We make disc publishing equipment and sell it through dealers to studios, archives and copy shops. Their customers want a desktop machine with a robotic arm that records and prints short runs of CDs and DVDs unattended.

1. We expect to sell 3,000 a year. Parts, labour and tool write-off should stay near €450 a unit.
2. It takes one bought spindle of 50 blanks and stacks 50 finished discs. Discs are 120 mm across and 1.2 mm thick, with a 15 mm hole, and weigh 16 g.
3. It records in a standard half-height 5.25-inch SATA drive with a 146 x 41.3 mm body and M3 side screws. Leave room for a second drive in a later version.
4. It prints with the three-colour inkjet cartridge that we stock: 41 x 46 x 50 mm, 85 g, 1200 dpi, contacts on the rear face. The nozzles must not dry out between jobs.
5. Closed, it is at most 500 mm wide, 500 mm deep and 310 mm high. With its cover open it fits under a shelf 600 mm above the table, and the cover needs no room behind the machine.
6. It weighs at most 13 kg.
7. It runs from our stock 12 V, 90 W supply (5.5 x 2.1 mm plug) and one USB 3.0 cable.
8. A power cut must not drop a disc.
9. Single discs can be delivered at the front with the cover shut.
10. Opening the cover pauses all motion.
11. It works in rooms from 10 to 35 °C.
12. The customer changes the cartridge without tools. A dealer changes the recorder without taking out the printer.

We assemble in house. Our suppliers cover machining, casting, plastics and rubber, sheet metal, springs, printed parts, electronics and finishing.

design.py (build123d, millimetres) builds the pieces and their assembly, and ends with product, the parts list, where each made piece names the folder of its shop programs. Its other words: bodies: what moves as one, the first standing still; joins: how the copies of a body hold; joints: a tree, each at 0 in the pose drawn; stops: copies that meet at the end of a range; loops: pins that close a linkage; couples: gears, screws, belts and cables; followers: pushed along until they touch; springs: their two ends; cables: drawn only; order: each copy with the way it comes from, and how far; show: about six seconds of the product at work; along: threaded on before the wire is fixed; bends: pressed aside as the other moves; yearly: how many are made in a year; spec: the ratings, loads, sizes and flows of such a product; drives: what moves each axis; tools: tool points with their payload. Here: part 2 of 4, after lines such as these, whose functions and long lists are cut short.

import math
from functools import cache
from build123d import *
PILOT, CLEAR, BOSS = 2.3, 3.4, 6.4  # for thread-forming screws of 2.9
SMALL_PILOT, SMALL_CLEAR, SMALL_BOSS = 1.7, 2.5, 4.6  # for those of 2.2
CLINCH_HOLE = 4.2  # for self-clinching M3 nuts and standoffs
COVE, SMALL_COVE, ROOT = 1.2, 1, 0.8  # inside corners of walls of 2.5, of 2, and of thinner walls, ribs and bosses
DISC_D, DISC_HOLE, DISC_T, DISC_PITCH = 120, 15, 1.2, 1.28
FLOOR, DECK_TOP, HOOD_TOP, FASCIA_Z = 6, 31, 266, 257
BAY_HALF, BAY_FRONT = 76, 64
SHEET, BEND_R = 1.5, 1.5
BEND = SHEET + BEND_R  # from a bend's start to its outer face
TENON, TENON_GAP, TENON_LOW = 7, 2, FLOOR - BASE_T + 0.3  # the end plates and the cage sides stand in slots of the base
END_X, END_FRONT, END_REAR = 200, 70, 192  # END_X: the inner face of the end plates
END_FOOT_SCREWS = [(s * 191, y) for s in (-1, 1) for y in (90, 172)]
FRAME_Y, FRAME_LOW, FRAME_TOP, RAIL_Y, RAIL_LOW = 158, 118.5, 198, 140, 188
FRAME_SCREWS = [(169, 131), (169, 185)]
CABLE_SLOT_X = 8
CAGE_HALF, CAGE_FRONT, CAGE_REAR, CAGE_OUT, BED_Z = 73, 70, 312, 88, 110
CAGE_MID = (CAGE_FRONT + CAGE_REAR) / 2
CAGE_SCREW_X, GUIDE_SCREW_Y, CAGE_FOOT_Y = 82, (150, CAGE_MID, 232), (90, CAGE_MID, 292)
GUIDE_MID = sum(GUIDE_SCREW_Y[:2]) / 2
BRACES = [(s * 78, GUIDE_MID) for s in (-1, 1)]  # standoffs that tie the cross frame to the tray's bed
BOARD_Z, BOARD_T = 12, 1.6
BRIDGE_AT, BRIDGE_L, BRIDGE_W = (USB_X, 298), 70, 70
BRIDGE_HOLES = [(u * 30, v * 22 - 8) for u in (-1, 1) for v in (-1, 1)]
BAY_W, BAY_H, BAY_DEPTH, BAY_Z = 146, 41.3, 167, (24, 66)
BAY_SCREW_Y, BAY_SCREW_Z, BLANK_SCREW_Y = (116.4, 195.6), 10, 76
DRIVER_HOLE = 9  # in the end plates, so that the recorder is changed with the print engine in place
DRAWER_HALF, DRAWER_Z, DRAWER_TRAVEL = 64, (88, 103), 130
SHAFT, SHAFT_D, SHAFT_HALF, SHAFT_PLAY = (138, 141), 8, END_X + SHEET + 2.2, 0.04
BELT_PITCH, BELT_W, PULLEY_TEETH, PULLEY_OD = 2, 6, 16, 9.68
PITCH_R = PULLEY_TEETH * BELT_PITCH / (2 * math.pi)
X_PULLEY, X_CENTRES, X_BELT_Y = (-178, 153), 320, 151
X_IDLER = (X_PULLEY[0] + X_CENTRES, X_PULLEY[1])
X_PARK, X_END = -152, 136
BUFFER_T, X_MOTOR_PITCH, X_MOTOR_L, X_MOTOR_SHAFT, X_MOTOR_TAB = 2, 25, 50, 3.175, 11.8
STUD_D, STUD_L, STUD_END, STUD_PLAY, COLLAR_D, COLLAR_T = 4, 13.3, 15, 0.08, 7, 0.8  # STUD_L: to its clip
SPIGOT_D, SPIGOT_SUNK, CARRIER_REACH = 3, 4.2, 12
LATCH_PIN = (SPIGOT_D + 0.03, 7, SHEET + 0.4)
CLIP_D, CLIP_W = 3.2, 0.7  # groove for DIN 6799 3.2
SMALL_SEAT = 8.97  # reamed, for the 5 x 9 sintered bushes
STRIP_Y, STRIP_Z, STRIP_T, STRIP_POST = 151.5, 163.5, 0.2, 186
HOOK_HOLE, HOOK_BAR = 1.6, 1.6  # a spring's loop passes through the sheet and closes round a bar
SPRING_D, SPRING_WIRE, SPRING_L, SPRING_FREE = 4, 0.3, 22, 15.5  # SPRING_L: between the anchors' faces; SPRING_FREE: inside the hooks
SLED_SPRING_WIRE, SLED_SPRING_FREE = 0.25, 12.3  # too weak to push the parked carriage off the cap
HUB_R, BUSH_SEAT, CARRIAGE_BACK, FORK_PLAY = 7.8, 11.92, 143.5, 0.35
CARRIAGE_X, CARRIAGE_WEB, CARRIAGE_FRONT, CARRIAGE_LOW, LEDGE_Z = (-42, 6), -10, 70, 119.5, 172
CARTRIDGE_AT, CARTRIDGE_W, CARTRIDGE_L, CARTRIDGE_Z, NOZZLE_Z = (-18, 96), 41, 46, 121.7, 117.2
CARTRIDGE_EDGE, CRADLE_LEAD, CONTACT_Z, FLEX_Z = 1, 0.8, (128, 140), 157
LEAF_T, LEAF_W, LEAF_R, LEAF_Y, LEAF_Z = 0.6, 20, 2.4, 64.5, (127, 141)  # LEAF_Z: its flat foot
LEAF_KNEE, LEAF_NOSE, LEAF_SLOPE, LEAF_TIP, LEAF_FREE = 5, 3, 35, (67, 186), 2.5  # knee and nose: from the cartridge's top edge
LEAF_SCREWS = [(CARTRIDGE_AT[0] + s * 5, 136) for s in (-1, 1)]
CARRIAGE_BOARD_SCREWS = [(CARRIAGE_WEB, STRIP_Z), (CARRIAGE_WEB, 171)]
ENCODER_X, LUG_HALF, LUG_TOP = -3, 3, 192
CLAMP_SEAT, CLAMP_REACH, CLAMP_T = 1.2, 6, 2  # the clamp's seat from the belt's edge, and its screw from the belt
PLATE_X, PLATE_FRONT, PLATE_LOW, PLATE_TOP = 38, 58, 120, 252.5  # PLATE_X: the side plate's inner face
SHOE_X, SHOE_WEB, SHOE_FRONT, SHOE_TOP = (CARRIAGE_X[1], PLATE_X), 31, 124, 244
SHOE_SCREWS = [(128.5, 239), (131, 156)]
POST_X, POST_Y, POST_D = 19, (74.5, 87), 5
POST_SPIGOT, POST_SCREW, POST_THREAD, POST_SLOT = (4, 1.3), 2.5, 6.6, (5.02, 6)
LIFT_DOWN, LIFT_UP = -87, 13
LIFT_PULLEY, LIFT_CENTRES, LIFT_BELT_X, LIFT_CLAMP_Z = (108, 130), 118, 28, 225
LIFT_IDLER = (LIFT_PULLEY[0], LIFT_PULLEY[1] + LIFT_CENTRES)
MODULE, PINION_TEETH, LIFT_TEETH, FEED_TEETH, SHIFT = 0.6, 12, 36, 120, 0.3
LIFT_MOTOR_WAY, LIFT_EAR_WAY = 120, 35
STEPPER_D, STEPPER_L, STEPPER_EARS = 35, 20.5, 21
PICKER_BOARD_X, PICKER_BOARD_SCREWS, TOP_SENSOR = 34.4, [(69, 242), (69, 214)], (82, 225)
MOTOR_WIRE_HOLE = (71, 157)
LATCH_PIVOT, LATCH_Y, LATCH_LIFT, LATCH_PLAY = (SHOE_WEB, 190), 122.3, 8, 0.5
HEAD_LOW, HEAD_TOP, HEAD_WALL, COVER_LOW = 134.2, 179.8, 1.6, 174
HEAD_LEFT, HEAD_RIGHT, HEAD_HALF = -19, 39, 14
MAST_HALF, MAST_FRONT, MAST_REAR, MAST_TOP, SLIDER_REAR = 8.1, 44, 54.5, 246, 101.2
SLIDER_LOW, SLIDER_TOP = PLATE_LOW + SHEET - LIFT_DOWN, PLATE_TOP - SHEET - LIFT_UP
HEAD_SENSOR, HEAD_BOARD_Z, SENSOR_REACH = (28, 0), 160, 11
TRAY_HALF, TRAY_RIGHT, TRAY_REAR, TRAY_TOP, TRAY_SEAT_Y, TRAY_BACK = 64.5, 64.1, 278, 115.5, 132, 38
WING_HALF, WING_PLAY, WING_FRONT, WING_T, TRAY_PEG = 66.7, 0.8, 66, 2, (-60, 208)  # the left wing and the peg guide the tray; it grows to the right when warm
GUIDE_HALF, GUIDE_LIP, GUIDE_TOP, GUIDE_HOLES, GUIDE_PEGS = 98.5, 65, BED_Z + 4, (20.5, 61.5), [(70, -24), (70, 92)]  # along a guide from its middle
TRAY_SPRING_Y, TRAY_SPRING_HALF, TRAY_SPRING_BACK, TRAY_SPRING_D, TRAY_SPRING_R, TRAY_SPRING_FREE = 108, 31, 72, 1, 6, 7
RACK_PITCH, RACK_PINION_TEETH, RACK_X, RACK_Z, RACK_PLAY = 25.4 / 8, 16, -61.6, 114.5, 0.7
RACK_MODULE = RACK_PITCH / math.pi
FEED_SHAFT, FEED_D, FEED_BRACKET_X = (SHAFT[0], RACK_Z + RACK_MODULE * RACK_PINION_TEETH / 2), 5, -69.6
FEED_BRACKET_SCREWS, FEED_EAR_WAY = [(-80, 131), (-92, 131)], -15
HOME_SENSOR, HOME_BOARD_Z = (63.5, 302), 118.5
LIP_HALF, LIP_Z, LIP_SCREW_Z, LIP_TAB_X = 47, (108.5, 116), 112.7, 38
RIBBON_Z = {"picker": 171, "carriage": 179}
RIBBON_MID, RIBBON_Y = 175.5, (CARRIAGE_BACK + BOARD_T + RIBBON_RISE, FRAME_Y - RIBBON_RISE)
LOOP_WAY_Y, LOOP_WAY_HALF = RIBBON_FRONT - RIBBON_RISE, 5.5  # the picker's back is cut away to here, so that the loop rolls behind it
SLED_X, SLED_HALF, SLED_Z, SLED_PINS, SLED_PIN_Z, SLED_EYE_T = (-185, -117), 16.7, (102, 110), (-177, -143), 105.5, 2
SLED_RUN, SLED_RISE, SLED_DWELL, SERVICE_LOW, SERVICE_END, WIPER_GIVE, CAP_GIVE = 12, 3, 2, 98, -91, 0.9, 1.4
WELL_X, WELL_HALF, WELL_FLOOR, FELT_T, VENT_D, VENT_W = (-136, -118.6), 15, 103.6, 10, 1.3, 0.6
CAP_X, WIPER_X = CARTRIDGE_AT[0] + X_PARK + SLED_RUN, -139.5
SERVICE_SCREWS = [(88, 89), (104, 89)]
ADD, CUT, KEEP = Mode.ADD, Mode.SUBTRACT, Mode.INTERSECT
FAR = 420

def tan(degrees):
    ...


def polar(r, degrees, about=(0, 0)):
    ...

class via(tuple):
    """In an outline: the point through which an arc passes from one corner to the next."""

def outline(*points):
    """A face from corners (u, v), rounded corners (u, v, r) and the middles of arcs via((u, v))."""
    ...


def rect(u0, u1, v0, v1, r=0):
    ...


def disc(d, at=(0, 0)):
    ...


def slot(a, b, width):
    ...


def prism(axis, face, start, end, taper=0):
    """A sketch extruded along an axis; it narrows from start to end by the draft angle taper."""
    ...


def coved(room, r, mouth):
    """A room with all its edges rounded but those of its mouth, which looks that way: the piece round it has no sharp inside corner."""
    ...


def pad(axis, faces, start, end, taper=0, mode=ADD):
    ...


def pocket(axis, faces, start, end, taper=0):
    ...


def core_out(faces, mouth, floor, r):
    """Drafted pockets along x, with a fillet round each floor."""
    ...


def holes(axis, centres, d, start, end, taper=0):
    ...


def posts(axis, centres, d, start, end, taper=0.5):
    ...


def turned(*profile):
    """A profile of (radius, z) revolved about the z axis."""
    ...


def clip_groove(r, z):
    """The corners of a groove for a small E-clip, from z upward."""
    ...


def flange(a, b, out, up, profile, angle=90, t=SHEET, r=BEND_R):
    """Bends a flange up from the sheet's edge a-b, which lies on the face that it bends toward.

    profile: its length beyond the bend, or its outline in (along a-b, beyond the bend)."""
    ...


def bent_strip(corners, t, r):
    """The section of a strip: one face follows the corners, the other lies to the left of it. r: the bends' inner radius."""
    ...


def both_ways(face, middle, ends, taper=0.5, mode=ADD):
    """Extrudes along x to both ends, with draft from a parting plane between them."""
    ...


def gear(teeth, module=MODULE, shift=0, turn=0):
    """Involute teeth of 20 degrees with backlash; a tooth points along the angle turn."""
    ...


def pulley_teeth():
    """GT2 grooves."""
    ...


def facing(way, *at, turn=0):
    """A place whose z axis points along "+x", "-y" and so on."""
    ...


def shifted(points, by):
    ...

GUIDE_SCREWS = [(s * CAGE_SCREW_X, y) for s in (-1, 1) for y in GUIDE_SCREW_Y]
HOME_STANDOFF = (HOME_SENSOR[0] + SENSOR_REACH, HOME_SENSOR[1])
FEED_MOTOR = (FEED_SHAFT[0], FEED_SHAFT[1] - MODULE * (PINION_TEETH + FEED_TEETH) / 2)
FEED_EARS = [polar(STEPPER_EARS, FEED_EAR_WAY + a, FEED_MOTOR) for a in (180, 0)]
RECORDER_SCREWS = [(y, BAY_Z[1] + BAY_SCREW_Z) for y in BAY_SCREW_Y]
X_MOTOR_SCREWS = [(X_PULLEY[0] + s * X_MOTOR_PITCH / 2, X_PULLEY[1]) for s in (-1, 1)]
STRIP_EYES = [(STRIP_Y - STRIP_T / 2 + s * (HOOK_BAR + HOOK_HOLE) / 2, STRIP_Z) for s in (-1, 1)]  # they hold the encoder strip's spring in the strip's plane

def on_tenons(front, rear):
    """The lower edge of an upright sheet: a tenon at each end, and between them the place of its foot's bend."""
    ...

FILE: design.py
def end_plate(s):
    low, inner, outer = FLOOR + BEND, s * END_X, s * (END_X + SHEET)
    with BuildPart() as plate:
        pad("x", outline(*on_tenons(END_FRONT, END_REAR), (END_REAR, FRAME_TOP - 13, 3), (END_REAR - 15, FRAME_TOP, 3), (RAIL_Y - 4, FRAME_TOP, 3), (END_FRONT, 124, 3)), inner, outer)
        flange((inner, END_FRONT + TENON + TENON_GAP, low), (inner, END_REAR - TENON - TENON_GAP, low), (0, 0, -1), (-s, 0, 0), 14)
        holes("z", END_FOOT_SCREWS, CLINCH_HOLE, 0, FLOOR + SHEET)
        holes("x", FRAME_SCREWS, CLEAR + 0.2, inner, outer)
        holes("x", [SHAFT], SHAFT_D, inner, outer)
        holes("x", RECORDER_SCREWS[:1], DRIVER_HOLE, inner, outer)
        pocket("x", rect(106, 114, 124, 138, 1), inner, outer)
        if s < 0:
            holes("x", [FEED_SHAFT], SMALL_SEAT, inner, outer)
            holes("x", [FEED_MOTOR], 10.1, inner, outer)
            holes("x", FEED_EARS, CLINCH_HOLE, inner, outer)
            holes("x", SERVICE_SCREWS, CLEAR, inner, outer)
            holes("x", STRIP_EYES, HOOK_HOLE, inner, outer)
    return plate.part


def make_left_end_plate():
    return end_plate(-1)


def make_right_end_plate():
    return end_plate(1)


def make_cross_frame():
    half, low, top, rear = END_X - BEND, FRAME_LOW + BEND, FRAME_TOP - BEND, FRAME_Y + SHEET
    (x, z), reach = X_IDLER, FRAME_Y - RAIL_Y - BEND - BEND_R
    with BuildPart() as frame:
        pad("y", rect(-half, half, low, top), FRAME_Y, rear)
        flange((-half, FRAME_Y, top), (half, FRAME_Y, top), (0, 0, 1), (0, -1, 0), reach)
        flange((-half, RAIL_Y + BEND, FRAME_TOP - SHEET), (half, RAIL_Y + BEND, FRAME_TOP - SHEET), (0, -1, 0), (0, 0, -1), top - RAIL_LOW)  # the guide edge
        flange((3 - half, rear, low), (half - 3, rear, low), (0, 0, -1), (0, 1, 0), 15)
        holes("z", BRACES, CLEAR + 0.4, FRAME_LOW, FRAME_LOW + SHEET)
        for s in (-1, 1):
            flange((s * half, rear, low + 3), (s * half, rear, top - 3), (s, 0, 0), (0, 1, 0), 14)
        holes("x", FRAME_SCREWS, CLINCH_HOLE, -FAR, FAR)
        holes("y", [X_PULLEY], 13.1, FRAME_Y, rear)
        holes("y", X_MOTOR_SCREWS, CLEAR, FRAME_Y, rear)
        holes("y", [X_CLAMP_SCREW], 8, FRAME_Y, rear)  # a driver reaches the belt clamp
        holes("y", FEED_BRACKET_SCREWS, CLINCH_HOLE, FRAME_Y, rear)
        holes("y", [(STRIP_POST, STRIP_Z)], CLINCH_HOLE, FRAME_Y, rear)
        pocket("y", [slot((x - 1.5, z), (x + 1.5, z), 8), slot((x + CARRIER_REACH - 1.5, z), (x + CARRIER_REACH + 1.5, z), CLEAR),
                     rect(-191, -181, 174, 189, 1), rect(-174, -152, 162, 168, 1), rect(127, 150, 161, 166, 1),
                     rect(CABLE_SLOT_X - 9, CABLE_SLOT_X + 9, RIBBON_MID - 11, RIBBON_MID + 11, 2)], FRAME_Y, rear)
    return frame.part


def stud_seat():
    """A countersunk hole in a sheet under z = 0, which a stud's riveted spigot fills."""
    r, sunk = SPIGOT_D / 2, SPIGOT_SUNK / 2
    return turned((0, -SHEET), (sunk, -SHEET), (r, sunk - r - SHEET), (r, 0), (0, 0))


def make_idler_carrier():
    with BuildPart() as carrier:
        pad("z", slot((0, 0), (CARRIER_REACH, 0), 10), -SHEET, 0)
        add(stud_seat(), mode=CUT)
        holes("z", [(CARRIER_REACH, 0)], CLINCH_HOLE, -SHEET, 0)
    return carrier.part


def make_feed_bracket():
    """It stands on the tray's guide, which sets the depth of the rack's mesh; its screws are tightened in their slots once the engine is in place."""
    x, y, seat, z = FEED_BRACKET_X, FEED_SHAFT[0], FRAME_Y - SHEET, FEED_BRACKET_SCREWS[0][1]
    bend, low, top = seat - BEND_R, z - 5.5, z + 5.5
    with BuildPart() as bracket:
        pad("x", outline((bend, low), (bend, top), (bend - 3, top, 1), (bend - 7, z, 2), (y - 8, z, 5), (y - 8, GUIDE_TOP, 2), (y + 8, GUIDE_TOP, 2), (bend - 3, low, 1)), x - SHEET, x)
        flange((x - SHEET, bend, low), (x - SHEET, bend, top), (0, 1, 0), (-1, 0, 0), 25)
        holes("x", [FEED_SHAFT], SMALL_SEAT, x - SHEET, x)
        pocket("y", [slot((u, z - 0.8), (u, z + 0.8), CLEAR) for u, _ in FEED_BRACKET_SCREWS], seat, FRAME_Y)
    return bracket.part


def make_cage_side():
    """The right one, about the middle of its length; the left one is the same, turned round."""
    half, x, low, top = CAGE_REAR - CAGE_MID, CAGE_HALF + SHEET, FLOOR + BEND, BED_Z - SHEET - BEND
    both = lambda ys, v: [(s * (y - CAGE_MID), v) for y in ys for s in (-1, 1)]
    with BuildPart() as side:
        pad("x", outline(*on_tenons(-half, half), (half, top), (-half, top)), CAGE_HALF, x)
        for z, way, end in ((low, -1, half - TENON - TENON_GAP), (top, 1, half)):
            flange((x, -end, z), (x, end, z), (0, 0, way), (1, 0, 0), CAGE_OUT - x - BEND_R)
        for z in BAY_Z:
            holes("x", both(BAY_SCREW_Y, z + BAY_SCREW_Z), CLEAR - 0.2, CAGE_HALF, x)
        holes("x", both([BLANK_SCREW_Y], BAY_Z[0] + BAY_H / 2), SMALL_CLEAR + 0.2, CAGE_HALF, x)
        holes("z", [(CAGE_SCREW_X, y - CAGE_MID) for y in CAGE_FOOT_Y], CLINCH_HOLE, 0, low)
        holes("z", [(CAGE_SCREW_X, y - CAGE_MID) for y in GUIDE_SCREW_Y], CLINCH_HOLE, top, BED_Z)
    return side.part


def make_tray_bed():
    with BuildPart() as bed:
        pad("z", rect(-CAGE_OUT, CAGE_OUT, CAGE_FRONT - 2, CAGE_REAR, 3), BED_Z - SHEET, BED_Z)
        holes("z", GUIDE_SCREWS, CLEAR, 0, BED_Z)
        pocket("z", rect(-LIP_HALF - 1, LIP_HALF + 1, 0, BAY_FRONT + TRAY_BACK + 2, 2), 0, BED_Z)  # way of the tray's lip
        holes("z", [HOME_STANDOFF, *BRACES], CLINCH_HOLE, 0, BED_Z)
        pocket("z", [slot((s * x, GUIDE_MID + s * y - 0.5), (s * x, GUIDE_MID + s * y + 0.5), 3.1) for s in (-1, 1) for x, y in GUIDE_PEGS], 0, BED_Z)
        pocket("z", slot((TRAY_PEG[0], TRAY_PEG[1] - TRAY_SEAT_Y + 0.3), (TRAY_PEG[0], TRAY_PEG[1] + TRAY_BACK - 0.3), 4.6), 0, BED_Z)
    return bed.part


def blank_pins():
    return [prism("x", disc(SMALL_PILOT, (BLANK_SCREW_Y, BAY_Z[0] + BAY_H / 2)), s * (CAGE_HALF - 7), s * FAR) for s in (-1, 1)]


def blank_room():
    half, low, mid = BAY_W / 2 - 2, BAY_Z[0] + 2, BAY_Z[0] + BAY_H / 2
    r = COVE + 0.1
    side = [(half, low, r), (half, mid - 3, r), (half - 3, mid - 2.5, 0.5), (half - 3, mid + 2.5, 0.5), (half, mid + 3, r), (half, low + BAY_H - 4, r)]
    return coved(prism("y", outline(*side, *[(-x, *rest) for x, *rest in side[::-1]]), BLANK_SCREW_Y + 5, BAY_FRONT + 2, 0.5), SMALL_COVE, (0, 1, 0))


def make_bay_blank():
    with BuildPart() as blank:
        pad("y", rect(-BAY_W / 2, BAY_W / 2, BAY_Z[0], BAY_Z[0] + BAY_H, 1), BLANK_SCREW_Y + 5, BAY_FRONT, 0.5)
        add([blank_room(), *blank_pins()], mode=CUT)
        pocket("y", [rect(-68, 68, z, z + 1.2) for z in (BAY_Z[0] + 22, BAY_Z[0] + 32)], BAY_FRONT, BAY_FRONT + 0.4)
    return blank.part


def make_recorder_case():
    low, (z0, z1), rear = BAY_Z[1], DRAWER_Z, BAY_FRONT + 5 + BAY_DEPTH
    with BuildPart() as case:
        pad("y", rect(-BAY_W / 2, BAY_W / 2, low, low + BAY_H), BAY_FRONT + 5, rear)
        pad("y", rect(-BAY_W / 2 - 1, BAY_W / 2 + 1, low - 0.3, low + BAY_H + 0.3, 1), BAY_FRONT, BAY_FRONT + 5)
        pocket("y", rect(-DRAWER_HALF - 0.3, DRAWER_HALF + 0.3, z0 - 0.3, z1 + 0.3), BAY_FRONT, BAY_FRONT + 2.5)
        pocket("y", rect(-DRAWER_HALF + 1.4, DRAWER_HALF - 1.4, z0 + 0.9, z1 - 5.9), BAY_FRONT, rear - 4)
        pad("y", rect(46, 64, low + 8, low + 13, 1.5), BAY_FRONT - 0.3, BAY_FRONT)  # eject button
        holes("y", [(30, low + 11)], 3, BAY_FRONT, BAY_FRONT + 1)
        holes("y", [(18, low + 16)], 1.5, BAY_FRONT, BAY_FRONT + 4)
        pocket("y", rect(-60, -14, low + 3, low + 11), rear - 6, rear)  # SATA data and power
        for s in (-1, 1):
            holes("x", RECORDER_SCREWS, 3, s * (BAY_W / 2 - 6), s * BAY_W / 2)
    return case.part


def make_recorder_tray():
    (z0, z1), half, seat = DRAWER_Z, DRAWER_HALF - 1.5, (0, DRAWER_TRAVEL)
    with BuildPart() as tray:
        pad("y", rect(-DRAWER_HALF, DRAWER_HALF, z0, z1, 1), BAY_FRONT, BAY_FRONT + 2.5)
        pad("y", rect(-half, half, z0 + 1, z1 - 6), BAY_FRONT + 2.5, BAY_FRONT + BAY_DEPTH)
        holes("z", [seat], DISC_D + 2, z1 - 9, z1 - 6)
        pocket("z", slot(seat, (0, seat[1] + 55), 36), z0, z1)
    return tray.part


def make_bridge_module():
    with BuildPart() as module:
        pad("z", rect(-BRIDGE_L / 2, BRIDGE_L / 2, -BRIDGE_W / 2, BRIDGE_W / 2, 2), 0, BOARD_T)
        pad("z", rect(-6, 6, BRIDGE_W / 2 - 17, BRIDGE_W / 2 + 1), BOARD_T, BOARD_T + 13)  # USB 3.0 type B
        pocket("y", rect(-4.2, 4.2, BOARD_T + 1.5, BOARD_T + 11.5, 1), BRIDGE_W / 2 - 8, BRIDGE_W / 2 + 1)
        pad("z", [rect(-20, -4, -32, -26), rect(4, 16, -32, -27), rect(24, 30, -12, -2)], BOARD_T, BOARD_T + 7)  # SATA, USB to the main board, 5 V
        pad("z", [rect(-16, -6, -10, 0), rect(4, 12, -8, 0)], BOARD_T, BOARD_T + 1)
        holes("z", BRIDGE_HOLES, 3.2, 0, BOARD_T)
    return module.part


# ---------------------------------------------------------------- drive parts

SHAFT_CLIPS = (-END_X - SHEET - 0.8, CARRIAGE_X[0] + X_PARK - BUFFER_T - 0.7, PLATE_X + X_END + BUFFER_T, END_X + SHEET + 0.1)  # the inner two are the travel's stops


def make_carriage_shaft():
    """Ground 0.04 under 8 for its sintered bushes; the grooves take DIN 6799 6 clips."""
    r, end = (SHAFT_D - SHAFT_PLAY) / 2, SHAFT_HALF
    steps = [p for z in SHAFT_CLIPS for p in ((r, z - 0.05), (3, z - 0.05), (3, z + 0.75), (r, z + 0.75))]
    with BuildPart() as shaft:
        add(turned((0, -end), (r - 0.5, -end), (r, 0.5 - end), *steps, (r, end - 0.5), (r - 0.5, end), (0, end)))
    return shaft.part


FEED_HUB, FEED_GROOVE, FEED_FLAT = 5, 1, 2  # a hub's length, a groove from the shaft's end, and the flats from its axis
FEED_WHEEL_X, FEED_FACE, FEED_END = -END_X - 8.3, 3.4, FEED_GROOVE + CLIP_W
FEED_SHAFT_X = (FEED_WHEEL_X - FEED_END, RACK_X - RACK_PLAY + FEED_END)


def make_feed_shaft():
    r, length = (FEED_D - SHAFT_PLAY) / 2, FEED_SHAFT_X[1] - FEED_SHAFT_X[0]
    with BuildPart() as shaft:
        add(turned((0, 0), (r - 0.4, 0), (r, 0.4), *clip_groove(r, FEED_GROOVE), *clip_groove(r, length - FEED_END), (r, length - 0.4), (r - 0.4, length), (0, length)))
        pocket("x", [rect(FEED_FLAT, 4, 0, FEED_END + FEED_HUB), rect(FEED_FLAT, 4, length - FEED_END - FEED_HUB, length)], -4, 4)  # flats for the wheel and the pinion
    return shaft.part


def flatted_bore():
    """A tight bore with a flat, for the feed shaft."""
    return disc(FEED_D - 0.13).intersect(rect(-4, 4, -4, FEED_FLAT - 0.04)).faces()[0]


POST_Z = (PLATE_LOW, PLATE_TOP - SHEET)


def make_lift_post():
    """It slides up through the picker plate's lower flange; a screw draws its spigot into the upper one."""
    r, length = (POST_D - SHAFT_PLAY) / 2, POST_Z[1] - POST_Z[0]
    spigot, end = (POST_SPIGOT[0] - SHAFT_PLAY) / 2, length + POST_SPIGOT[1]
    with BuildPart() as post:
        add(turned((0, 0), (r - 0.3, 0), (r, 0.3), (r, length - 0.1), (r - 0.1, length), (spigot, length), (spigot, end - 0.3), (spigot - 0.3, end), (0, end)))
        holes("z", [(0, 0)], POST_SCREW, end, end - POST_THREAD)
        holes("z", [(0, 0)], 2.05, end, end - POST_THREAD - 2)
    return post.part


def make_pulley_stud():
    """Its collar seats on z = 0, and its spigot is riveted into the sheet's countersink."""
    r, collar = (STUD_D - STUD_PLAY) / 2, COLLAR_D / 2
    with BuildPart() as stud:
        add(turned((0, 0), (collar, 0), (collar, COLLAR_T), (r, COLLAR_T), *clip_groove(r, STUD_L), (r, STUD_END - 0.3), (r - 0.3, STUD_END), (0, STUD_END)))
        add(stud_seat())
    return stud.part


def make_latch_pin():
    """A spigot to press in below z = 0, a journal and a head."""
    spigot, length, journal = LATCH_PIN
    r, pin, head = (STUD_D - STUD_PLAY) / 2, spigot / 2, COLLAR_D / 2
    with BuildPart() as stud:
        add(turned((0, -length), (pin - 0.2, -length), (pin, 0.2 - length), (pin, 0), (r, 0), (r, journal), (head, journal), (head, journal + 0.8), (head - 0.2, journal + 1), (0, journal + 1)))
    return stud.part


HUB_Z = (COLLAR_T + 0.2, STUD_L - 0.2)  # of a wheel on its stud
IDLER_D, IDLER_RIM, IDLER_HUB = PULLEY_OD - 1.5, 11.6, 6.8
IDLER_TRACK = [FRAME_Y + SHEET - X_BELT_Y + s * (BELT_W / 2 + 0.3) for s in (-1, 1)]


def make_idler():
    bore, r, rim, hub, (a, b) = STUD_D / 2 + 0.05, IDLER_D / 2, IDLER_RIM / 2, IDLER_HUB / 2, IDLER_TRACK
    with BuildPart() as idler:
        add(turned((bore, HUB_Z[0]), (hub, HUB_Z[0] + 0.1), (hub, a - 1.3), (rim, a - 1.1), (rim, a - 0.1), (r, a), (r, b), (rim, b + 0.1), (rim, b + 1.1), (bore, HUB_Z[1])))
    return idler.part


def make_motor_pulley():
    with BuildPart() as pulley:
        pad("z", pulley_teeth(), 0, 7)
        pad("z", disc(12.4), 7, 8)
        holes("z", [(0, 0)], 3.13, 0, 8)
    return pulley.part


def make_motor_pinion():
    with BuildPart() as pinion:
        pad("z", gear(PINION_TEETH, shift=SHIFT), 0, 6)
        holes("z", [(0, 0)], 2.96, 0, 6)
    return pinion.part


def make_lift_wheel():
    """A spur wheel with the lift belt's pulley on its face."""
    with BuildPart() as wheel:
        pad("z", gear(LIFT_TEETH, shift=-SHIFT), HUB_Z[0], 6)
        pad("z", pulley_teeth(), 6, HUB_Z[1])
        holes("z", [(0, 0)], 15, HUB_Z[0], 3.8)
        pad("z", disc(7.6), 3.8, HUB_Z[0], 1)
        holes("z", [(0, 0)], STUD_D + 0.1, 0, STUD_L)
    return wheel.part


def make_feed_wheel():
    with BuildPart() as wheel:
        pad("z", gear(FEED_TEETH, shift=-SHIFT), 0, FEED_FACE)
        holes("z", [(0, 0)], 65, 2, FEED_FACE)
        pad("z", disc(10), 2, FEED_HUB, 1)
        holes("z", [polar(19, a) for a in range(0, 360, 60)], 12, 0, FEED_FACE)
        pocket("z", flatted_bore(), 0, FEED_HUB)
    return wheel.part


def make_rack_pinion():
    with BuildPart() as pinion:
        pad("z", gear(RACK_PINION_TEETH, RACK_MODULE), 0, 3.5)
        pad("z", disc(8.4), 3.5, FEED_HUB)
        pocket("z", flatted_bore(), 0, FEED_HUB)
    return pinion.part


def toothed_belt(centres, phase=0):
    """An endless GT2 belt round two like pulleys, at the origin and along x."""
    run, turn = centres, math.pi * PITCH_R

    def point(s, h):
        side, s = divmod(s % (2 * (run + turn)), run + turn)
        u, v = (s - run / 2, PITCH_R + h) if s < run else polar(PITCH_R + h, 90 - math.degrees((s - run) / PITCH_R), (run / 2, 0))
        return (run / 2 - u, -v) if side else (run / 2 + u, v)

    tooth = [(-0.62, -0.26), (-0.3, -1), (0.3, -1), (0.62, -0.26)]
    inside = outline(*[point(k * BELT_PITCH + phase + u, h) for k in range(round(2 * (run + turn) / BELT_PITCH)) for u, h in tooth])
    with BuildPart() as belt:
        add(Solid.extrude(Face(slot((0, 0), (run, 0), 2 * PITCH_R + 0.76).outer_wire(), [inside.outer_wire()]).translate((0, 0, -BELT_W / 2)), (0, 0, BELT_W)))
    return belt.part


def make_carriage_belt():
    return toothed_belt(X_CENTRES)


LIFT_PHASE = (LIFT_PULLEY[1] - LIFT_CLAMP_Z) % BELT_PITCH  # a tooth lies in the clamp's middle


def make_lift_belt():
    return toothed_belt(LIFT_CENTRES, LIFT_PHASE)


def clamp_slot():
    """The belt's way through its clamp, between two ribs that lie in the gaps of its teeth."""
    ribs = [p for x in (-1, 1) for p in ((x - 0.5, -1.05), (x - 0.3, -0.35), (x + 0.3, -0.35), (x + 0.5, -1.05))]
    return prism("z", outline((-5, -1.05), *ribs, (5, -1.05), (5, 0.42), (-5, 0.42)), -CLAMP_SEAT - 0.1, BELT_W, -0.5)


def make_belt_clamp():
    """The belt runs along x with its back toward +y; the clamp seats on z = 0."""
    jaws = rect(-2.9, 2.9, -2.3, 2.3)
    with BuildPart() as clamp:
        pad("z", jaws, 0, BELT_W - CLAMP_SEAT, 0.5)
        pad("z", jaws, 0, -CLAMP_SEAT - 1.6)
        pad("z", outline((-2.9, 2.2), (2.9, 2.2), (2.9, CLAMP_REACH), via((0, CLAMP_REACH + 2.9)), (-2.9, CLAMP_REACH)), 0, CLAMP_T)
        add(clamp_slot(), mode=CUT)
        holes("z", [(0, CLAMP_REACH)], SMALL_CLEAR - 0.1, 0, CLAMP_T)
    return clamp.part


def tension_spring(wire):
    with BuildPart() as spring:
        pad("z", disc(SPRING_D), 0, SPRING_L)
        holes("z", [(0, 0)], SPRING_D - 2 * wire, 0, SPRING_L)
    return spring.part


def make_spring():
    return tension_spring(SPRING_WIRE)


def make_sled_spring():
    return tension_spring(SLED_SPRING_WIRE)


STRIP_START = SPRING_L - END_X


def make_encoder_strip():
    with BuildPart() as strip:
        pad("y", rect(STRIP_START, STRIP_POST + 5, STRIP_Z - 2.5, STRIP_Z + 2.5), STRIP_Y - STRIP_T, STRIP_Y)
        holes("y", [(STRIP_POST, STRIP_Z)], 3.1, STRIP_Y - 1, STRIP_Y)
        holes("y", [(STRIP_START + 2, STRIP_Z)], 1.5, STRIP_Y - 1, STRIP_Y)
    return strip.part


def make_stepper():
    """A can-stack stepper: its flange seats on z = 0."""
    with BuildPart() as motor:
        pad("z", outline((-STEPPER_EARS - 9, 0, 4), (0, -STEPPER_D / 2 - 2, 16), (STEPPER_EARS + 9, 0, 4), (0, STEPPER_D / 2 + 2, 16)), -1, 0)
        pad("z", rect(-STEPPER_EARS - 4, STEPPER_EARS + 4, -20, 20), -1, 0, mode=KEEP)
        r, half = STEPPER_D / 2, STEPPER_L / 2
        add(turned((0, 1.5), (5, 1.5), (5, -0.5), (r, -0.5), (r, 0.3 - half), (r - 0.3, -half), (r, -0.3 - half), (r, -STEPPER_L, 1), (4, -STEPPER_L), (4, -STEPPER_L - 1), (0, -STEPPER_L - 1)))
        pad("z", rect(-5, 5, r - 2, r + 4), -half - 3, -half + 3)  # socket of its four leads
        holes("z", [(-STEPPER_EARS, 0), (STEPPER_EARS, 0)], 3.2, -1, 0)
        holes("z", [(0, 0)], 3.04, -STEPPER_L + 2, 1.5)
    return motor.part


def motor_shaft(d, inside, length):
    with BuildPart() as shaft:
        add(turned((0, -inside), (d / 2, -inside), (d / 2, length - 0.3), (d / 2 - 0.3, length), (0, length)))
    return shaft.part

def make_stepper_shaft():
    return motor_shaft(3, STEPPER_L - 2.1, 8)


def make_carriage_motor():
    """A 540 can: its face seats on z = 0."""
    r, cap = 17.9, 7 - X_MOTOR_L
    with BuildPart() as motor:
        add(turned((0, 4.5), (6.5, 4.5), (6.5, 0), (r, 0, 0.9), (r, cap), (r - 0.5, cap), (r - 0.5, -X_MOTOR_L), (6.5, -X_MOTOR_L), (6.5, -X_MOTOR_L - 3), (0, -X_MOTOR_L - 3)))
        pad("z", [rect(s * X_MOTOR_TAB - 0.2, s * X_MOTOR_TAB + 0.2, -1.8, 1.8) for s in (-1, 1)], -X_MOTOR_L, -X_MOTOR_L - 6)
        pocket("z", [rect(-6.3, 6.3, s * r - 2, s * r + 2) for s in (-1, 1)], -6, -18)  # vents
        holes("z", shifted(X_MOTOR_SCREWS, (-X_PULLEY[0], -X_PULLEY[1])), 3, -3, 0)
        holes("z", [(0, 0)], X_MOTOR_SHAFT + 0.04, -5.5, 4.5)
    return motor.part


def make_carriage_motor_shaft():
    return motor_shaft(X_MOTOR_SHAFT, 5.4, 13)


def bush(bore, d, length, collar=0):
    """A sintered bush on z = 0; one with a collar seats there and reaches down."""
    top, r = 2 if collar else length, d / 2
    rim = [(r, 0), (collar / 2, 0), (collar / 2, top)] if collar else [(r, top - 0.3), (r - 0.3, top)]
    with BuildPart() as sleeve:
        add(turned((bore / 2, top - length + 0.3), (bore / 2 + 0.3, top - length), (r - 0.3, top - length), (r, top - length + 0.3), *rim, (bore / 2 + 0.3, top), (bore / 2, top - 0.3)))
    return sleeve.part


# ---------------------------------------------------------------- print tray

RACK_GAPS = [FEED_SHAFT[0] + k * RACK_PITCH for k in range(-15, 44)]


def tray_pin():
    return prism("y", disc(SMALL_PILOT, (0, LIP_SCREW_Z)), -FAR, BAY_FRONT + 7.5)


def tray_underside():
    """Pockets between the ribs."""
    columns, rows = ((-57, -21), (21, 57)), ((73, 110), (112, 152), (154, 192), (194, 222), (224, 252))
    return [rect(*x, *y, 2) for x in columns for y in rows] + [rect(-19, 19, *y, 2) for y in (rows[0], *rows[2:])] + [rect(-57, 55, 254, TRAY_REAR - 3, 2)]


def make_print_tray():
    root, flank = RACK_Z - 1.25 * RACK_MODULE, lambda z: RACK_PITCH / 4 + 0.04 + (z - RACK_Z) * tan(20)
    with BuildPart() as tray:
        pad("z", outline((-TRAY_HALF, BAY_FRONT + 1, 3), (TRAY_RIGHT, BAY_FRONT + 1, 3), (TRAY_RIGHT, 255), (HOME_SENSOR[0] - 5, 255), (HOME_SENSOR[0] - 5, TRAY_REAR),
                         (-TRAY_HALF, TRAY_REAR)), BED_Z, TRAY_TOP, 0.5)
        for s, half in ((-1, WING_HALF), (1, WING_HALF - WING_PLAY)):
            pad("z", rect(s * 58, s * half, WING_FRONT, TRAY_REAR - 0.2, 1), BED_Z, BED_Z + WING_T)
        pad("z", rect(HOME_SENSOR[0] - 0.6, HOME_SENSOR[0] + 0.6, 262, TRAY_REAR - 1), BED_Z + WING_T, BED_Z + WING_T + 4)  # flag of the home switch
        pad("z", [rect(s * LIP_TAB_X - 2, s * LIP_TAB_X + 2, BAY_FRONT + 0.1, BAY_FRONT + 2) for s in (-1, 1)], BED_Z, BED_Z + WING_T)  # keep the lip level
        holes("z", [(0, TRAY_SEAT_Y)], DISC_D + 0.6, TRAY_TOP - DISC_T, TRAY_TOP, -35)
        holes("z", [(0, TRAY_SEAT_Y)], 34, BED_Z, TRAY_TOP, -1)
        pocket("x", [outline((y - flank(root), root), (y + flank(root), root), (y + flank(116), 116), (y - flank(116), 116)) for y in RACK_GAPS], -TRAY_HALF - 1, RACK_X)
        pocket("z", tray_underside(), BED_Z, BED_Z + 2.6)
        posts("z", [TRAY_PEG], 4, BED_Z, BED_Z - SHEET + 0.2, 0)  # runs in the bed's slot, whose ends are its stops
        add(tray_pin(), mode=CUT)
    return tray.part


def make_tray_lip():
    with BuildPart() as lip:
        pad("y", rect(-LIP_HALF, LIP_HALF, *LIP_Z, 1), BAY_FRONT, BAY_FRONT + 1)
        holes("y", [(0, LIP_SCREW_Z)], SMALL_CLEAR, BAY_FRONT, BAY_FRONT + 1)
        pocket("y", [rect(s * LIP_TAB_X - 2.4, s * LIP_TAB_X + 2.4, BED_Z - 0.25, BED_Z + WING_T + 0.25) for s in (-1, 1)], BAY_FRONT, BAY_FRONT + 1)
    return lip.part


def guide_underside():
    """The way of the tray's wing, the spring's trough, and pockets between the screws."""
    (inner, outer), y, end = GUIDE_HOLES, TRAY_SPRING_Y - GUIDE_MID, TRAY_SPRING_HALF + 0.3
    spans = ((4, inner - 4), (inner + 4, outer - 4), (outer + 4, GUIDE_HALF - 2))
    pockets = [rect(TRAY_SPRING_BACK + 1.6, CAGE_SCREW_X + 2, s * a, s * b, 1) for s in (-1, 1) for a, b in spans]
    side = [(WING_HALF - 1, 18), (WING_HALF + 2, 18), (WING_HALF + 2, end), (TRAY_SPRING_BACK, end)]
    trough = outline(*[(x, y + v) for x, v in side], *[(x, y - v) for x, v in side[::-1]])
    return [*[prism("z", f, BED_Z, BED_Z + WING_T + 0.3) for f in (rect(0, WING_HALF, -FAR, FAR), *pockets)], prism("z", trough, BED_Z, BED_Z + TRAY_SPRING_D + 0.2)]


def make_tray_guide():
    """The right one, about the middle of its length; the left one is the same, turned round."""
    pinion = GUIDE_MID - FEED_SHAFT[0]
    with BuildPart() as guide:
        pad("z", rect(GUIDE_LIP, CAGE_SCREW_X + 4, -GUIDE_HALF, GUIDE_HALF, 1.5), BED_Z, GUIDE_TOP, 1)
        add(guide_underside(), mode=CUT)
        pocket("z", rect(0, WING_HALF, pinion - 6, pinion + 6), BED_Z, GUIDE_TOP)
        holes("z", [(CAGE_SCREW_X, s * y) for s in (-1, 1) for y in GUIDE_HOLES], CLEAR, BED_Z, GUIDE_TOP, -1)
        holes("z", [(BRACES[1][0], 0)], CLINCH_HOLE + 0.6, BED_Z, GUIDE_TOP, -1)
        posts("z", GUIDE_PEGS, 3, BED_Z, BED_Z - SHEET + 0.2, 0)
    return guide.part


def tray_spring_path():
    """The centre line of a bow whose ends bear on the trough's back, and whose middle bears on the tray's wing."""
    r, z = TRAY_SPRING_D / 2, BED_Z + TRAY_SPRING_D / 2
    back, nose = TRAY_SPRING_BACK - r, WING_HALF - WING_PLAY + r
    apex = nose - TRAY_SPRING_R * (math.hypot(1, (back - nose) / TRAY_SPRING_HALF) - 1)
    return FilletPolyline((back, TRAY_SPRING_Y - TRAY_SPRING_HALF, z), (apex, TRAY_SPRING_Y, z), (back, TRAY_SPRING_Y + TRAY_SPRING_HALF, z), radius=TRAY_SPRING_R)


def make_tray_spring():
    """Bent 2 further than it sits, it holds the tray on the left guide with 3.5 N, and its drag keeps the feed's backlash on one side."""
    path = tray_spring_path().wire()
    with BuildPart() as spring:
        with BuildSketch(Plane(path @ 0, z_dir=path % 0)):
            Circle(TRAY_SPRING_D / 2)
        sweep(path=path)
    return spring.part


# ---------------------------------------------------------------- service station

SERVICE_Y = CARTRIDGE_AT[1]


def make_service_frame():
    half, left, top = SLED_HALF + 0.3 - BEND_R, BEND - END_X, SERVICE_LOW + SHEET
    with BuildPart() as frame:
        pad("z", rect(left, SERVICE_END - BEND_R, SERVICE_Y - half, SERVICE_Y + half), SERVICE_LOW, top)
        for s in (-1, 1):
            flange((left + 2, SERVICE_Y + s * half, top), (SLED_X[1], SERVICE_Y + s * half, top), (0, s, 0), (0, 0, 1), 12)
        flange((left, SERVICE_Y - 13, SERVICE_LOW), (left, SERVICE_Y + 13, SERVICE_LOW), (-1, 0, 0), (0, 0, -1), 13)
        flange((SERVICE_END - BEND_R, SERVICE_Y - 5, top), (SERVICE_END - BEND_R, SERVICE_Y + 5, top), (1, 0, 0), (0, 0, 1), SLED_PIN_Z + HOOK_HOLE / 2 + HOOK_BAR - top - BEND_R)
        for x in SLED_PINS:  # a ramp, and at its top a level dwell from which the spring can't push the carriage back
            end, dwell = x - SLED_RUN, SLED_PIN_Z + SLED_RISE * (1 - SLED_DWELL / SLED_RUN)
            pocket("y", [slot((x, SLED_PIN_Z), (end, SLED_PIN_Z + SLED_RISE), 3.3), slot((end + SLED_DWELL, dwell), (end, dwell), 3.3)], 0, FAR)
        holes("x", SERVICE_SCREWS, CLINCH_HOLE, -FAR, left)
        holes("x", [(SERVICE_Y, SLED_PIN_Z)], HOOK_HOLE, SERVICE_END, 0)
    return frame.part


def sled_pins():
    return [prism("y", disc(2.96, (x, SLED_PIN_Z)), SERVICE_Y + s * (SLED_HALF - 4), s * FAR) for x in SLED_PINS for s in (-1, 1)]


def sled_room():
    plan = rect(SLED_X[0] + 2.2, WELL_X[0] - 1.5, SERVICE_Y - SLED_HALF + 2.6, SERVICE_Y + SLED_HALF - 2.6, COVE)
    return coved(prism("z", plan, SLED_Z[0], SLED_Z[1] - 2, 0.5), SMALL_COVE, (0, 0, -1))


CAP_STUDS = [(CAP_X, SERVICE_Y + s * 7) for s in (-1, 1)]


def well_plan(more=0):
    return rect(WELL_X[0] - more, WELL_X[1] + more, SERVICE_Y - WELL_HALF - more, SERVICE_Y + WELL_HALF + more, 2 + more)


def vent_groove():
    """A labyrinth under the cap: it lets the pressure out and keeps the damp in."""
    corners, w = shifted([(0, 0), (3.4, 0), (3.4, 3.6), (-3.4, 3.6), (-3.4, -3.6), (7, -3.6)], (CAP_X, SERVICE_Y)), VENT_W / 2
    return [disc(VENT_D, corners[0]), *[rect(min(a, c) - w, max(a, c) + w, min(b, d) - w, max(b, d) + w) for (a, b), (c, d) in zip(corners, corners[1:])]]


def under_sled_eye():
    """The room under the spring's eye, which leaves a bar thin enough for the hook to close round."""
    (x, low), z = (SLED_X[1] + 0.5, SLED_Z[0]), SLED_PIN_Z - SLED_EYE_T / 2
    return prism("y", outline((x, low), (0, low), (0, z), (x + z - low, z)), 0, FAR)


def make_sled():
    (left, right), (low, top) = SLED_X, SLED_Z
    with BuildPart() as sled:
        pad("z", rect(left, right, SERVICE_Y - SLED_HALF, SERVICE_Y + SLED_HALF, 2), low, top, 0.5)
        pad("z", rect(left + 0.3, CARRIAGE_X[0] + X_PARK + SLED_RUN + 0.1, SERVICE_Y - 7, SERVICE_Y + 7, 0.5), top, 124, 0.5)  # the carriage pushes this post
        add([sled_room(), *sled_pins()], mode=CUT)
        holes("z", CAP_STUDS, 3, top - 2, top)
        pocket("z", vent_groove(), top - 0.4, top)
        add(coved(prism("z", well_plan(), top, WELL_FLOOR, 0.5), ROOT, (0, 0, 1)), mode=CUT)  # the spittoon
        pocket("z", rect(WIPER_X - 1.2, WIPER_X + 1.2, SERVICE_Y - 9, SERVICE_Y + 9), top - 2 - SMALL_COVE, top)
        pad("z", rect(right - 1, SERVICE_END - SPRING_L, SERVICE_Y - 2.2, SERVICE_Y + 2.2), low, SLED_PIN_Z + SLED_EYE_T / 2, 0.5)  # the spring's eye
        add(under_sled_eye(), mode=CUT)
        holes("z", [(right + 2, SERVICE_Y)], 1.6, low, top)
    return sled.part


def make_ink_felt():
    """It takes what the head spits and what the wiper sheds, and stands proud of its well to be changed."""
    with BuildPart() as felt:
        pad("z", well_plan(0.1), WELL_FLOOR, WELL_FLOOR + FELT_T)
    return felt.part


def make_nozzle_cap():
    """A thin flared lip, which the nozzle plate folds down; two barbed studs hold it, and a hole vents it."""
    top, stem = NOZZLE_Z - SLED_RISE - SLED_Z[1] + CAP_GIVE, 1.55
    with BuildPart() as cap:
        pad("z", rect(-5, 5, -11, 11, 2), 0, 2)
        pad("z", rect(-5, 5, -11, 11, 2), 2, top, -35)
        pocket("z", rect(-3.9, 3.9, -9.9, 9.9, 0.9), 2, top, -35)
        holes("z", [(0, 0)], VENT_D, 0, 2)
        for x, y in shifted(CAP_STUDS, (-CAP_X, -SERVICE_Y)):
            add(turned((0, -3.6), (1.2, -3.6), (stem + 0.35, -2.3), (stem, -2), (stem, 0), (0, 0)).translate((x, y, 0)))
    return cap.part


def make_wiper():
    height = NOZZLE_Z + WIPER_GIVE - SLED_Z[1]
    side = [(0.9, -3.6), (1.6, -2.3), (1.25, -2), (1.25, 0), (2, 0), (2, 1.2), (0.6, 1.2), (0.4, height)]
    with BuildPart() as wiper:
        pad("y", outline(*side, *[(-x, z) for x, z in side[::-1]]), -9, 9)
    return wiper.part


# ---------------------------------------------------------------- print carriage

def rider_back():
    """The rear outline that both carriages share: the hub on the shaft, and the fork round the guide edge."""
    y, z = SHAFT
    return [(y, z - HUB_R), via(polar(HUB_R, -20, SHAFT)), (CARRIAGE_BACK, z + math.sqrt(HUB_R ** 2 - (CARRIAGE_BACK - y) ** 2)), (CARRIAGE_BACK, 186.4),
            (RAIL_Y + SHEET + 2.6, 187), (RAIL_Y + SHEET + 2.6, 194), (RAIL_Y + SHEET + 0.08, 194), (RAIL_Y + SHEET + 0.08, RAIL_LOW - 0.6, 0.5),
            (RAIL_Y - FORK_PLAY, RAIL_LOW - 0.6, 0.5), (RAIL_Y - FORK_PLAY, 194)]


def rounded_outline(*corners):
    """A pocket's outline, with corners that are still wider than its floor's fillet where the draft has narrowed them."""
    return outline(*[(u, v, COVE + 0.4) for u, v in corners])


def hollow_rider(pockets, web, ends):
    """Cores out a carriage from both sides down to its web; the bore for its two 8 x 12 bushes is reamed in line."""
    for end in ends:
        core_out(pockets, end, web + math.copysign(1.2, end - web), COVE)
    holes("x", [SHAFT], BUSH_SEAT, *ends)


X_CLAMP = (CARRIAGE_WEB, X_BELT_Y - BELT_W / 2 + CLAMP_SEAT, X_PULLEY[1] - PITCH_R)
X_CLAMP_SCREW = (X_CLAMP[0], X_CLAMP[2] - CLAMP_REACH)


CRADLE_REAR = CARTRIDGE_AT[1] + CARTRIDGE_L / 2 + 1.4


def cradle_core():
    """The cartridge's pocket, the steps for its contact pad and flex, and the window for its nozzles.

    The front wall stands back, and only a ramp near the floor presses the cartridge on to the pad."""
    (x, y), w, l = CARTRIDGE_AT, CARTRIDGE_W / 2 + 0.1, CARTRIDGE_L / 2 + 0.1
    lead = outline((y - l, CARTRIDGE_Z), (FAR, CARTRIDGE_Z), (FAR, 215), (y - l - CRADLE_LEAD - 0.8, 215), (y - l - CRADLE_LEAD, CARTRIDGE_Z + 6), (y - l - 0.03, CARTRIDGE_Z + 3))
    return coved(prism("x", lead, -FAR, FAR) & prism("z", rect(x - w, x + w, y - l - 3, y + l), CARTRIDGE_Z, 215, -0.5), COVE, (0, 0, 1)) + [
        prism("z", rect(x - 11.5, x + 11.5, y, CRADLE_REAR, 0.5), CONTACT_Z[0], 215, -0.5), prism("z", rect(x - w + 0.5, x, y, CRADLE_REAR + 0.2, 0.5), FLEX_Z - 4, 215, -0.5),
        prism("z", rect(x - 11, x + 20, y - 17, y + 17, 2), CARRIAGE_LOW - 1, CARTRIDGE_Z + COVE)]


def carriage_pins():
    """Pilot holes from the rear, for the board and the belt clamp."""
    return [*[prism("y", disc(SMALL_PILOT, at), CARRIAGE_BACK - 6, FAR) for at in CARRIAGE_BOARD_SCREWS], prism("y", disc(SMALL_PILOT, X_CLAMP_SCREW), X_CLAMP[1] - 4.7, FAR)]


def make_print_carriage():
    front, low, web, x = CARRIAGE_FRONT, SHAFT[1] - HUB_R, CARRIAGE_WEB, CARTRIDGE_AT[0]
    with BuildPart() as carriage:
        both_ways(outline((front, 150, 2), (front, CARRIAGE_LOW, 2), (122.5, CARRIAGE_LOW, 1), (122.5, low, COVE), *rider_back(),
                          (137, 194), (137, 187, COVE), (134, 186), (134, LEDGE_Z, COVE), (104, LEDGE_Z, 3)), web, CARRIAGE_X)
        both_ways(rect(LATCH_Y - 1.2, 137.5, LUG_TOP - 4, LUG_TOP), web, (web - LUG_HALF, web + LUG_HALF), 0)  # the latch's lug
        posts("y", LEAF_SCREWS, SMALL_BOSS + 0.2, front + 0.5, LEAF_Y, 1)
        pad("y", rect(x - LEAF_W / 2 + 1, x + LEAF_W / 2 - 1, LEAF_Z[0], LEAF_Z[0] + 2), front + 0.5, LEAF_Y, 1)  # the leaf's heel bears here
        holes("y", LEAF_SCREWS, SMALL_PILOT, LEAF_Y, front + 1)
        both_ways(rect(144, X_CLAMP[1], X_CLAMP_SCREW[1] - 2.6, X_CLAMP[2] - 2.4), web, (web - 2.9, web + 2.9), 0)  # the belt clamp's seat, whose edge keeps it from turning
        hollow_rider([rounded_outline((123, low + 2.2), (129, low + 2.2), (129, 146), (134, 151), (141.3, 151), (141.3, LEDGE_Z - 3.6), (123, LEDGE_Z - 2.6))], web, CARRIAGE_X)
        for end, way in zip(CARRIAGE_X, (-1, 1)):
            core_out([rect(136.2, 141.3, LEDGE_Z - 1.6, 185, COVE + 0.4)], end, web + way * 2.3, COVE)
        both_ways(rect(136.5, 142, STRIP_Z - 2.3, STRIP_Z + 2.3), web, (web - 2.3, web + 2.3), 0)  # boss of the board's lower screw
        pocket("x", rect(116, 146, FLEX_Z - 4, FLEX_Z + 4), CARRIAGE_X[0], CARRIAGE_X[0] + 5, 1)  # way of the head's flex
        add([cradle_core(), *carriage_pins()], mode=CUT)
    return carriage.part


def make_ink_cartridge():
    w, l, height = CARTRIDGE_W / 2, CARTRIDGE_L / 2, LEDGE_Z - CARTRIDGE_Z
    with BuildPart() as cartridge:
        pad("z", rect(-w, w, -l, l, 1.5), 0, height)
        chamfer(cartridge.edges().filter_by(Plane.XY), CARTRIDGE_EDGE)
        pad("z", rect(-8, 8, -15, 15, 1), NOZZLE_Z - CARTRIDGE_Z, 0)
        pad("z", rect(-12, 12, -2, 2, 1), height, height + 9)  # finger grip
    return cartridge.part


def make_cartridge_spring():
    """A leaf on the carriage's front. The cartridge pushes it aside going in; its nose then bears on the top edge,
    with 5 N toward the contacts and 7 N down. A thumb on its tab frees the cartridge with 10 N."""
    x, y = CARTRIDGE_AT[0], CARTRIDGE_AT[1] - CARTRIDGE_L / 2 + CARTRIDGE_EDGE
    corners = [*[(LEAF_Y, z) for z in LEAF_Z], *[(y + u, LEDGE_Z + u * tan(LEAF_SLOPE)) for u in (-LEAF_KNEE, LEAF_NOSE)], LEAF_TIP]
    with BuildPart() as leaf:
        pad("x", bent_strip(corners, LEAF_T, LEAF_R), x - LEAF_W / 2, x + LEAF_W / 2)
        fillet(leaf.edges().filter_by(lambda e: e.length < 2 * LEAF_T).sort_by(Axis.Z)[-2:], 4)
        holes("y", LEAF_SCREWS, SMALL_CLEAR, LEAF_Y - LEAF_T, LEAF_Y)
    return leaf.part


def make_contact_pad():
    """The end of the head's flex on its silicone backing, with a ramp at the top; its back lies on z = 0."""
    height = CONTACT_Z[1] - CONTACT_Z[0]
    with BuildPart() as contacts:
        pad("x", outline((0, 0), (height, 0), (height, 0.8), (height - 3, 1.9), (0, 1.9)), -11, 11)
    return contacts.part


def make_linear_encoder():
    """It stands on z = 0 and straddles the strip from above."""
    reach = STRIP_Y - CARRIAGE_BACK - BOARD_T
    with BuildPart() as encoder:
        pad("z", rect(-4, 4, -2, 5.5), 0, reach + 2.5)
        pocket("z", rect(-5, 5, -3, 3), reach - 1.1, reach + 0.9)
    return encoder.part


# ---------------------------------------------------------------- picker carriage

LIFT_MOTOR = polar(MODULE * (PINION_TEETH + LIFT_TEETH) / 2, LIFT_MOTOR_WAY, LIFT_PULLEY)
LIFT_EARS = [polar(STEPPER_EARS, LIFT_EAR_WAY + a, LIFT_MOTOR) for a in (0, 180)]
LIFT_TENSIONER = (LIFT_IDLER[0], LIFT_IDLER[1] - CARRIER_REACH)
POSTS = [(POST_X, y) for y in POST_Y]


def make_picker_plate():
    x, outer, front, low, top = PLATE_X, PLATE_X + SHEET, PLATE_FRONT + BEND, PLATE_LOW + BEND, PLATE_TOP - BEND
    (y, z), half = LIFT_TENSIONER, CLEAR / 2
    with BuildPart() as plate:
        pad("x", outline((front, 127), (69.5, 127), (69.5, low), (122, low, 2), (122, 134), (130, 134), (130, 150), (139, 150, 2), (139, 208), (133, 214), (133, PLATE_TOP, 2),
                         (y + 7, PLATE_TOP, 1), (y + 5, top, 1), (y + half, top, 1), (y + half, z - 5), via((y, z - 5 - half)), (y - half, z - 5), (y - half, top, 1), (front, top)), x, outer)
        flange((x, front, top), (x, 98, top), (0, 0, 1), (-1, 0, 0), 26)
        flange((x, 69.5, low), (x, 94, low), (0, 0, -1), (-1, 0, 0), 23)
        flange((x, front, 127), (x, front, top - 1), (0, -1, 0), (-1, 0, 0), 8)
        holes("z", POSTS, POST_D, PLATE_LOW, low)  # these four are reamed after bending
        holes("z", POSTS, POST_SPIGOT[0], top, PLATE_TOP)
        holes("x", SHOE_SCREWS[1:], CLEAR - 0.3, x, outer)
        pocket("x", slot(*shifted([(0, -0.3), (0, 0.3)], SHOE_SCREWS[0]), CLEAR - 0.3), x, outer)
        holes("x", PICKER_BOARD_SCREWS, 3.2, x, outer)
        holes("x", LIFT_EARS, CLINCH_HOLE, x, outer)
        holes("x", [LIFT_MOTOR], 10.1, x, outer)
        add(facing("-x", x, *LIFT_PULLEY) * stud_seat(), mode=CUT)
        holes("x", [(132, 194)], 8, x, outer)
        pocket("x", rect(LOOP_WAY_Y, FAR, RIBBON_Z["picker"] - LOOP_WAY_HALF, RIBBON_Z["carriage"] + LOOP_WAY_HALF, 2), x, outer)  # way of both flat cables
        pocket("x", [rect(65, 73, 171, 183, 0.5), rect(75, 83, 139, 151, 0.5), slot((113, 172), (113, 187), 4), slot((97, 167), (97, 175), 4), disc(6, MOTOR_WIRE_HOLE)], x, outer)
    return plate.part


def shoe_pin():
    return prism("y", disc(SPIGOT_D, LATCH_PIVOT), -FAR, SHOE_FRONT + 8)


def make_picker_shoe():
    front, low, web = SHOE_FRONT, SHAFT[1] - HUB_R, SHOE_WEB
    sill, lintel = (RIBBON_Z["carriage"] + s * LOOP_WAY_HALF for s in (-1, 1))
    back, loop_way = rider_back(), [(CARRIAGE_BACK, sill), (LOOP_WAY_Y, sill, COVE), (LOOP_WAY_Y, lintel, COVE), (CARRIAGE_BACK, lintel)]
    pockets = [rounded_outline((front + 2, low + 2), (129.3, low + 2), (129.3, 146.3), (134, 151), (141.4, 151), (141.4, sill - 2), (LOOP_WAY_Y - 2, sill - 2),
                               (LOOP_WAY_Y - 2, lintel), (front + 2, lintel)),
               rounded_outline((front + 2, 195), (137.8, 195), (137.8, 212), (131.7, 235), (front + 2, 235))]
    with BuildPart() as shoe:
        both_ways(outline((front, low, 1.5), *back[:3], *loop_way, *back[3:], (RAIL_Y - FORK_PLAY, 212), (132, SHOE_TOP, 2), (front, SHOE_TOP, 2)), web, SHOE_X)
        hollow_rider(pockets, web, SHOE_X)
        core_out([rect(front + 2, 137.8, 186.5, 193, COVE), rect(front + 2, 130.5, 237, 242, COVE)], SHOE_X[0], web - 3, ROOT)
        core_out([rect(front + 2, 137.8, 186.5, 193, COVE)], SHOE_X[1], web + 3, ROOT)
        for way in (-1, 1):
            pocket("x", rect(133.3, 137.6, 186.7, 192.8, 1), web + way * 4, web + way * 1.2)
        posts("x", SHOE_SCREWS[1:], BOSS - 0.4, web, SHOE_X[1])
        holes("x", SHOE_SCREWS, PILOT + 0.15, SHOE_X[1], web - 3.2, 0.6)
        pocket("x", rect(front - 1, 146, RIBBON_Z["picker"] - 7, RIBBON_Z["picker"] + 7), SHOE_X[1], web + 1.2, 1)  # way of the flat cable
        add(shoe_pin(), mode=CUT)
    return shoe.part


RELEASE_TOP, RELEASE_X, RELEASE_STROKE = SLIDER_LOW + 2.5, (6.5, 12), 2.85


def make_latch():
    """It falls shut by its weight. The hook pulls at the height of the pivot, so towing doesn't lift it."""
    (x, z), lug, tab = LATCH_PIVOT, CARRIAGE_WEB - LUG_HALF - LATCH_PLAY, RELEASE_TOP + LIFT_UP - RELEASE_STROKE - BEND_R
    rise, hook, back = 12, LUG_TOP - 3.5, LUG_TOP + 6
    stop = x + (PLATE_X - x - rise * math.sin(math.radians(LATCH_LIFT))) / math.cos(math.radians(LATCH_LIFT))
    with BuildPart() as latch:
        pad("y", outline((-25, back, 1), (-25, LUG_TOP + 2), (lug - 2, hook), (lug, hook), (lug, LUG_TOP + 0.3), (19, LUG_TOP + 0.3, 3), (32, 180, 2), (PLATE_X, 180), (PLATE_X, 182),
                         (36, z), (stop, z + rise), (20, z + rise, 2), (13, tab - 3), (13, tab), (4, tab), (4, tab - 3), (11, back, 3)),
            LATCH_Y, LATCH_Y + SHEET)
        flange((4, LATCH_Y, tab), (13, LATCH_Y, tab), (0, 0, 1), (0, -1, 0), 8)  # release tab
        holes("y", [LATCH_PIVOT], STUD_D + 0.2, LATCH_Y, LATCH_Y + SHEET)
    return latch.part


# ---------------------------------------------------------------- arm and head

LIFT_CLAMP = (LIFT_BELT_X - BELT_W / 2 + CLAMP_SEAT, LIFT_PULLEY[0] - PITCH_R, LIFT_CLAMP_Z)
LIFT_CLAMP_SCREW = (LIFT_CLAMP[1] - CLAMP_REACH, LIFT_CLAMP_Z)
HEAD_BOARD_SCREW = (HEAD_SENSOR[0], HEAD_SENSOR[1] + SENSOR_REACH)
HEAD_FLOOR, MAST_LOW = HEAD_LOW + 1.8, HEAD_LOW + 2
LIFT_BOSS, SLOT_LOW = 13, SLIDER_TOP - 5  # two bushes on the rear post guide the arm; a slot on the front one only keeps it from turning
WIRE_IN, WIRE_OUT = (POST_X, 168), (64, 223)


def head_plan(inset=0, rear=MAST_FRONT + 2.2):
    left, right, half, neck = HEAD_LEFT + inset, HEAD_RIGHT - inset, HEAD_HALF - inset, MAST_HALF + 0.4 - inset
    return outline((left, -half, 7 - inset), (right, -half, max(2.5 - inset, 1.6)), (right, half + 4, 10 - inset), (POST_X + neck, MAST_FRONT - 6, 8 + inset), (POST_X + neck, rear),
                   (POST_X - neck, rear), (POST_X - neck, half, 6 + inset), (left, half, 11 - inset))
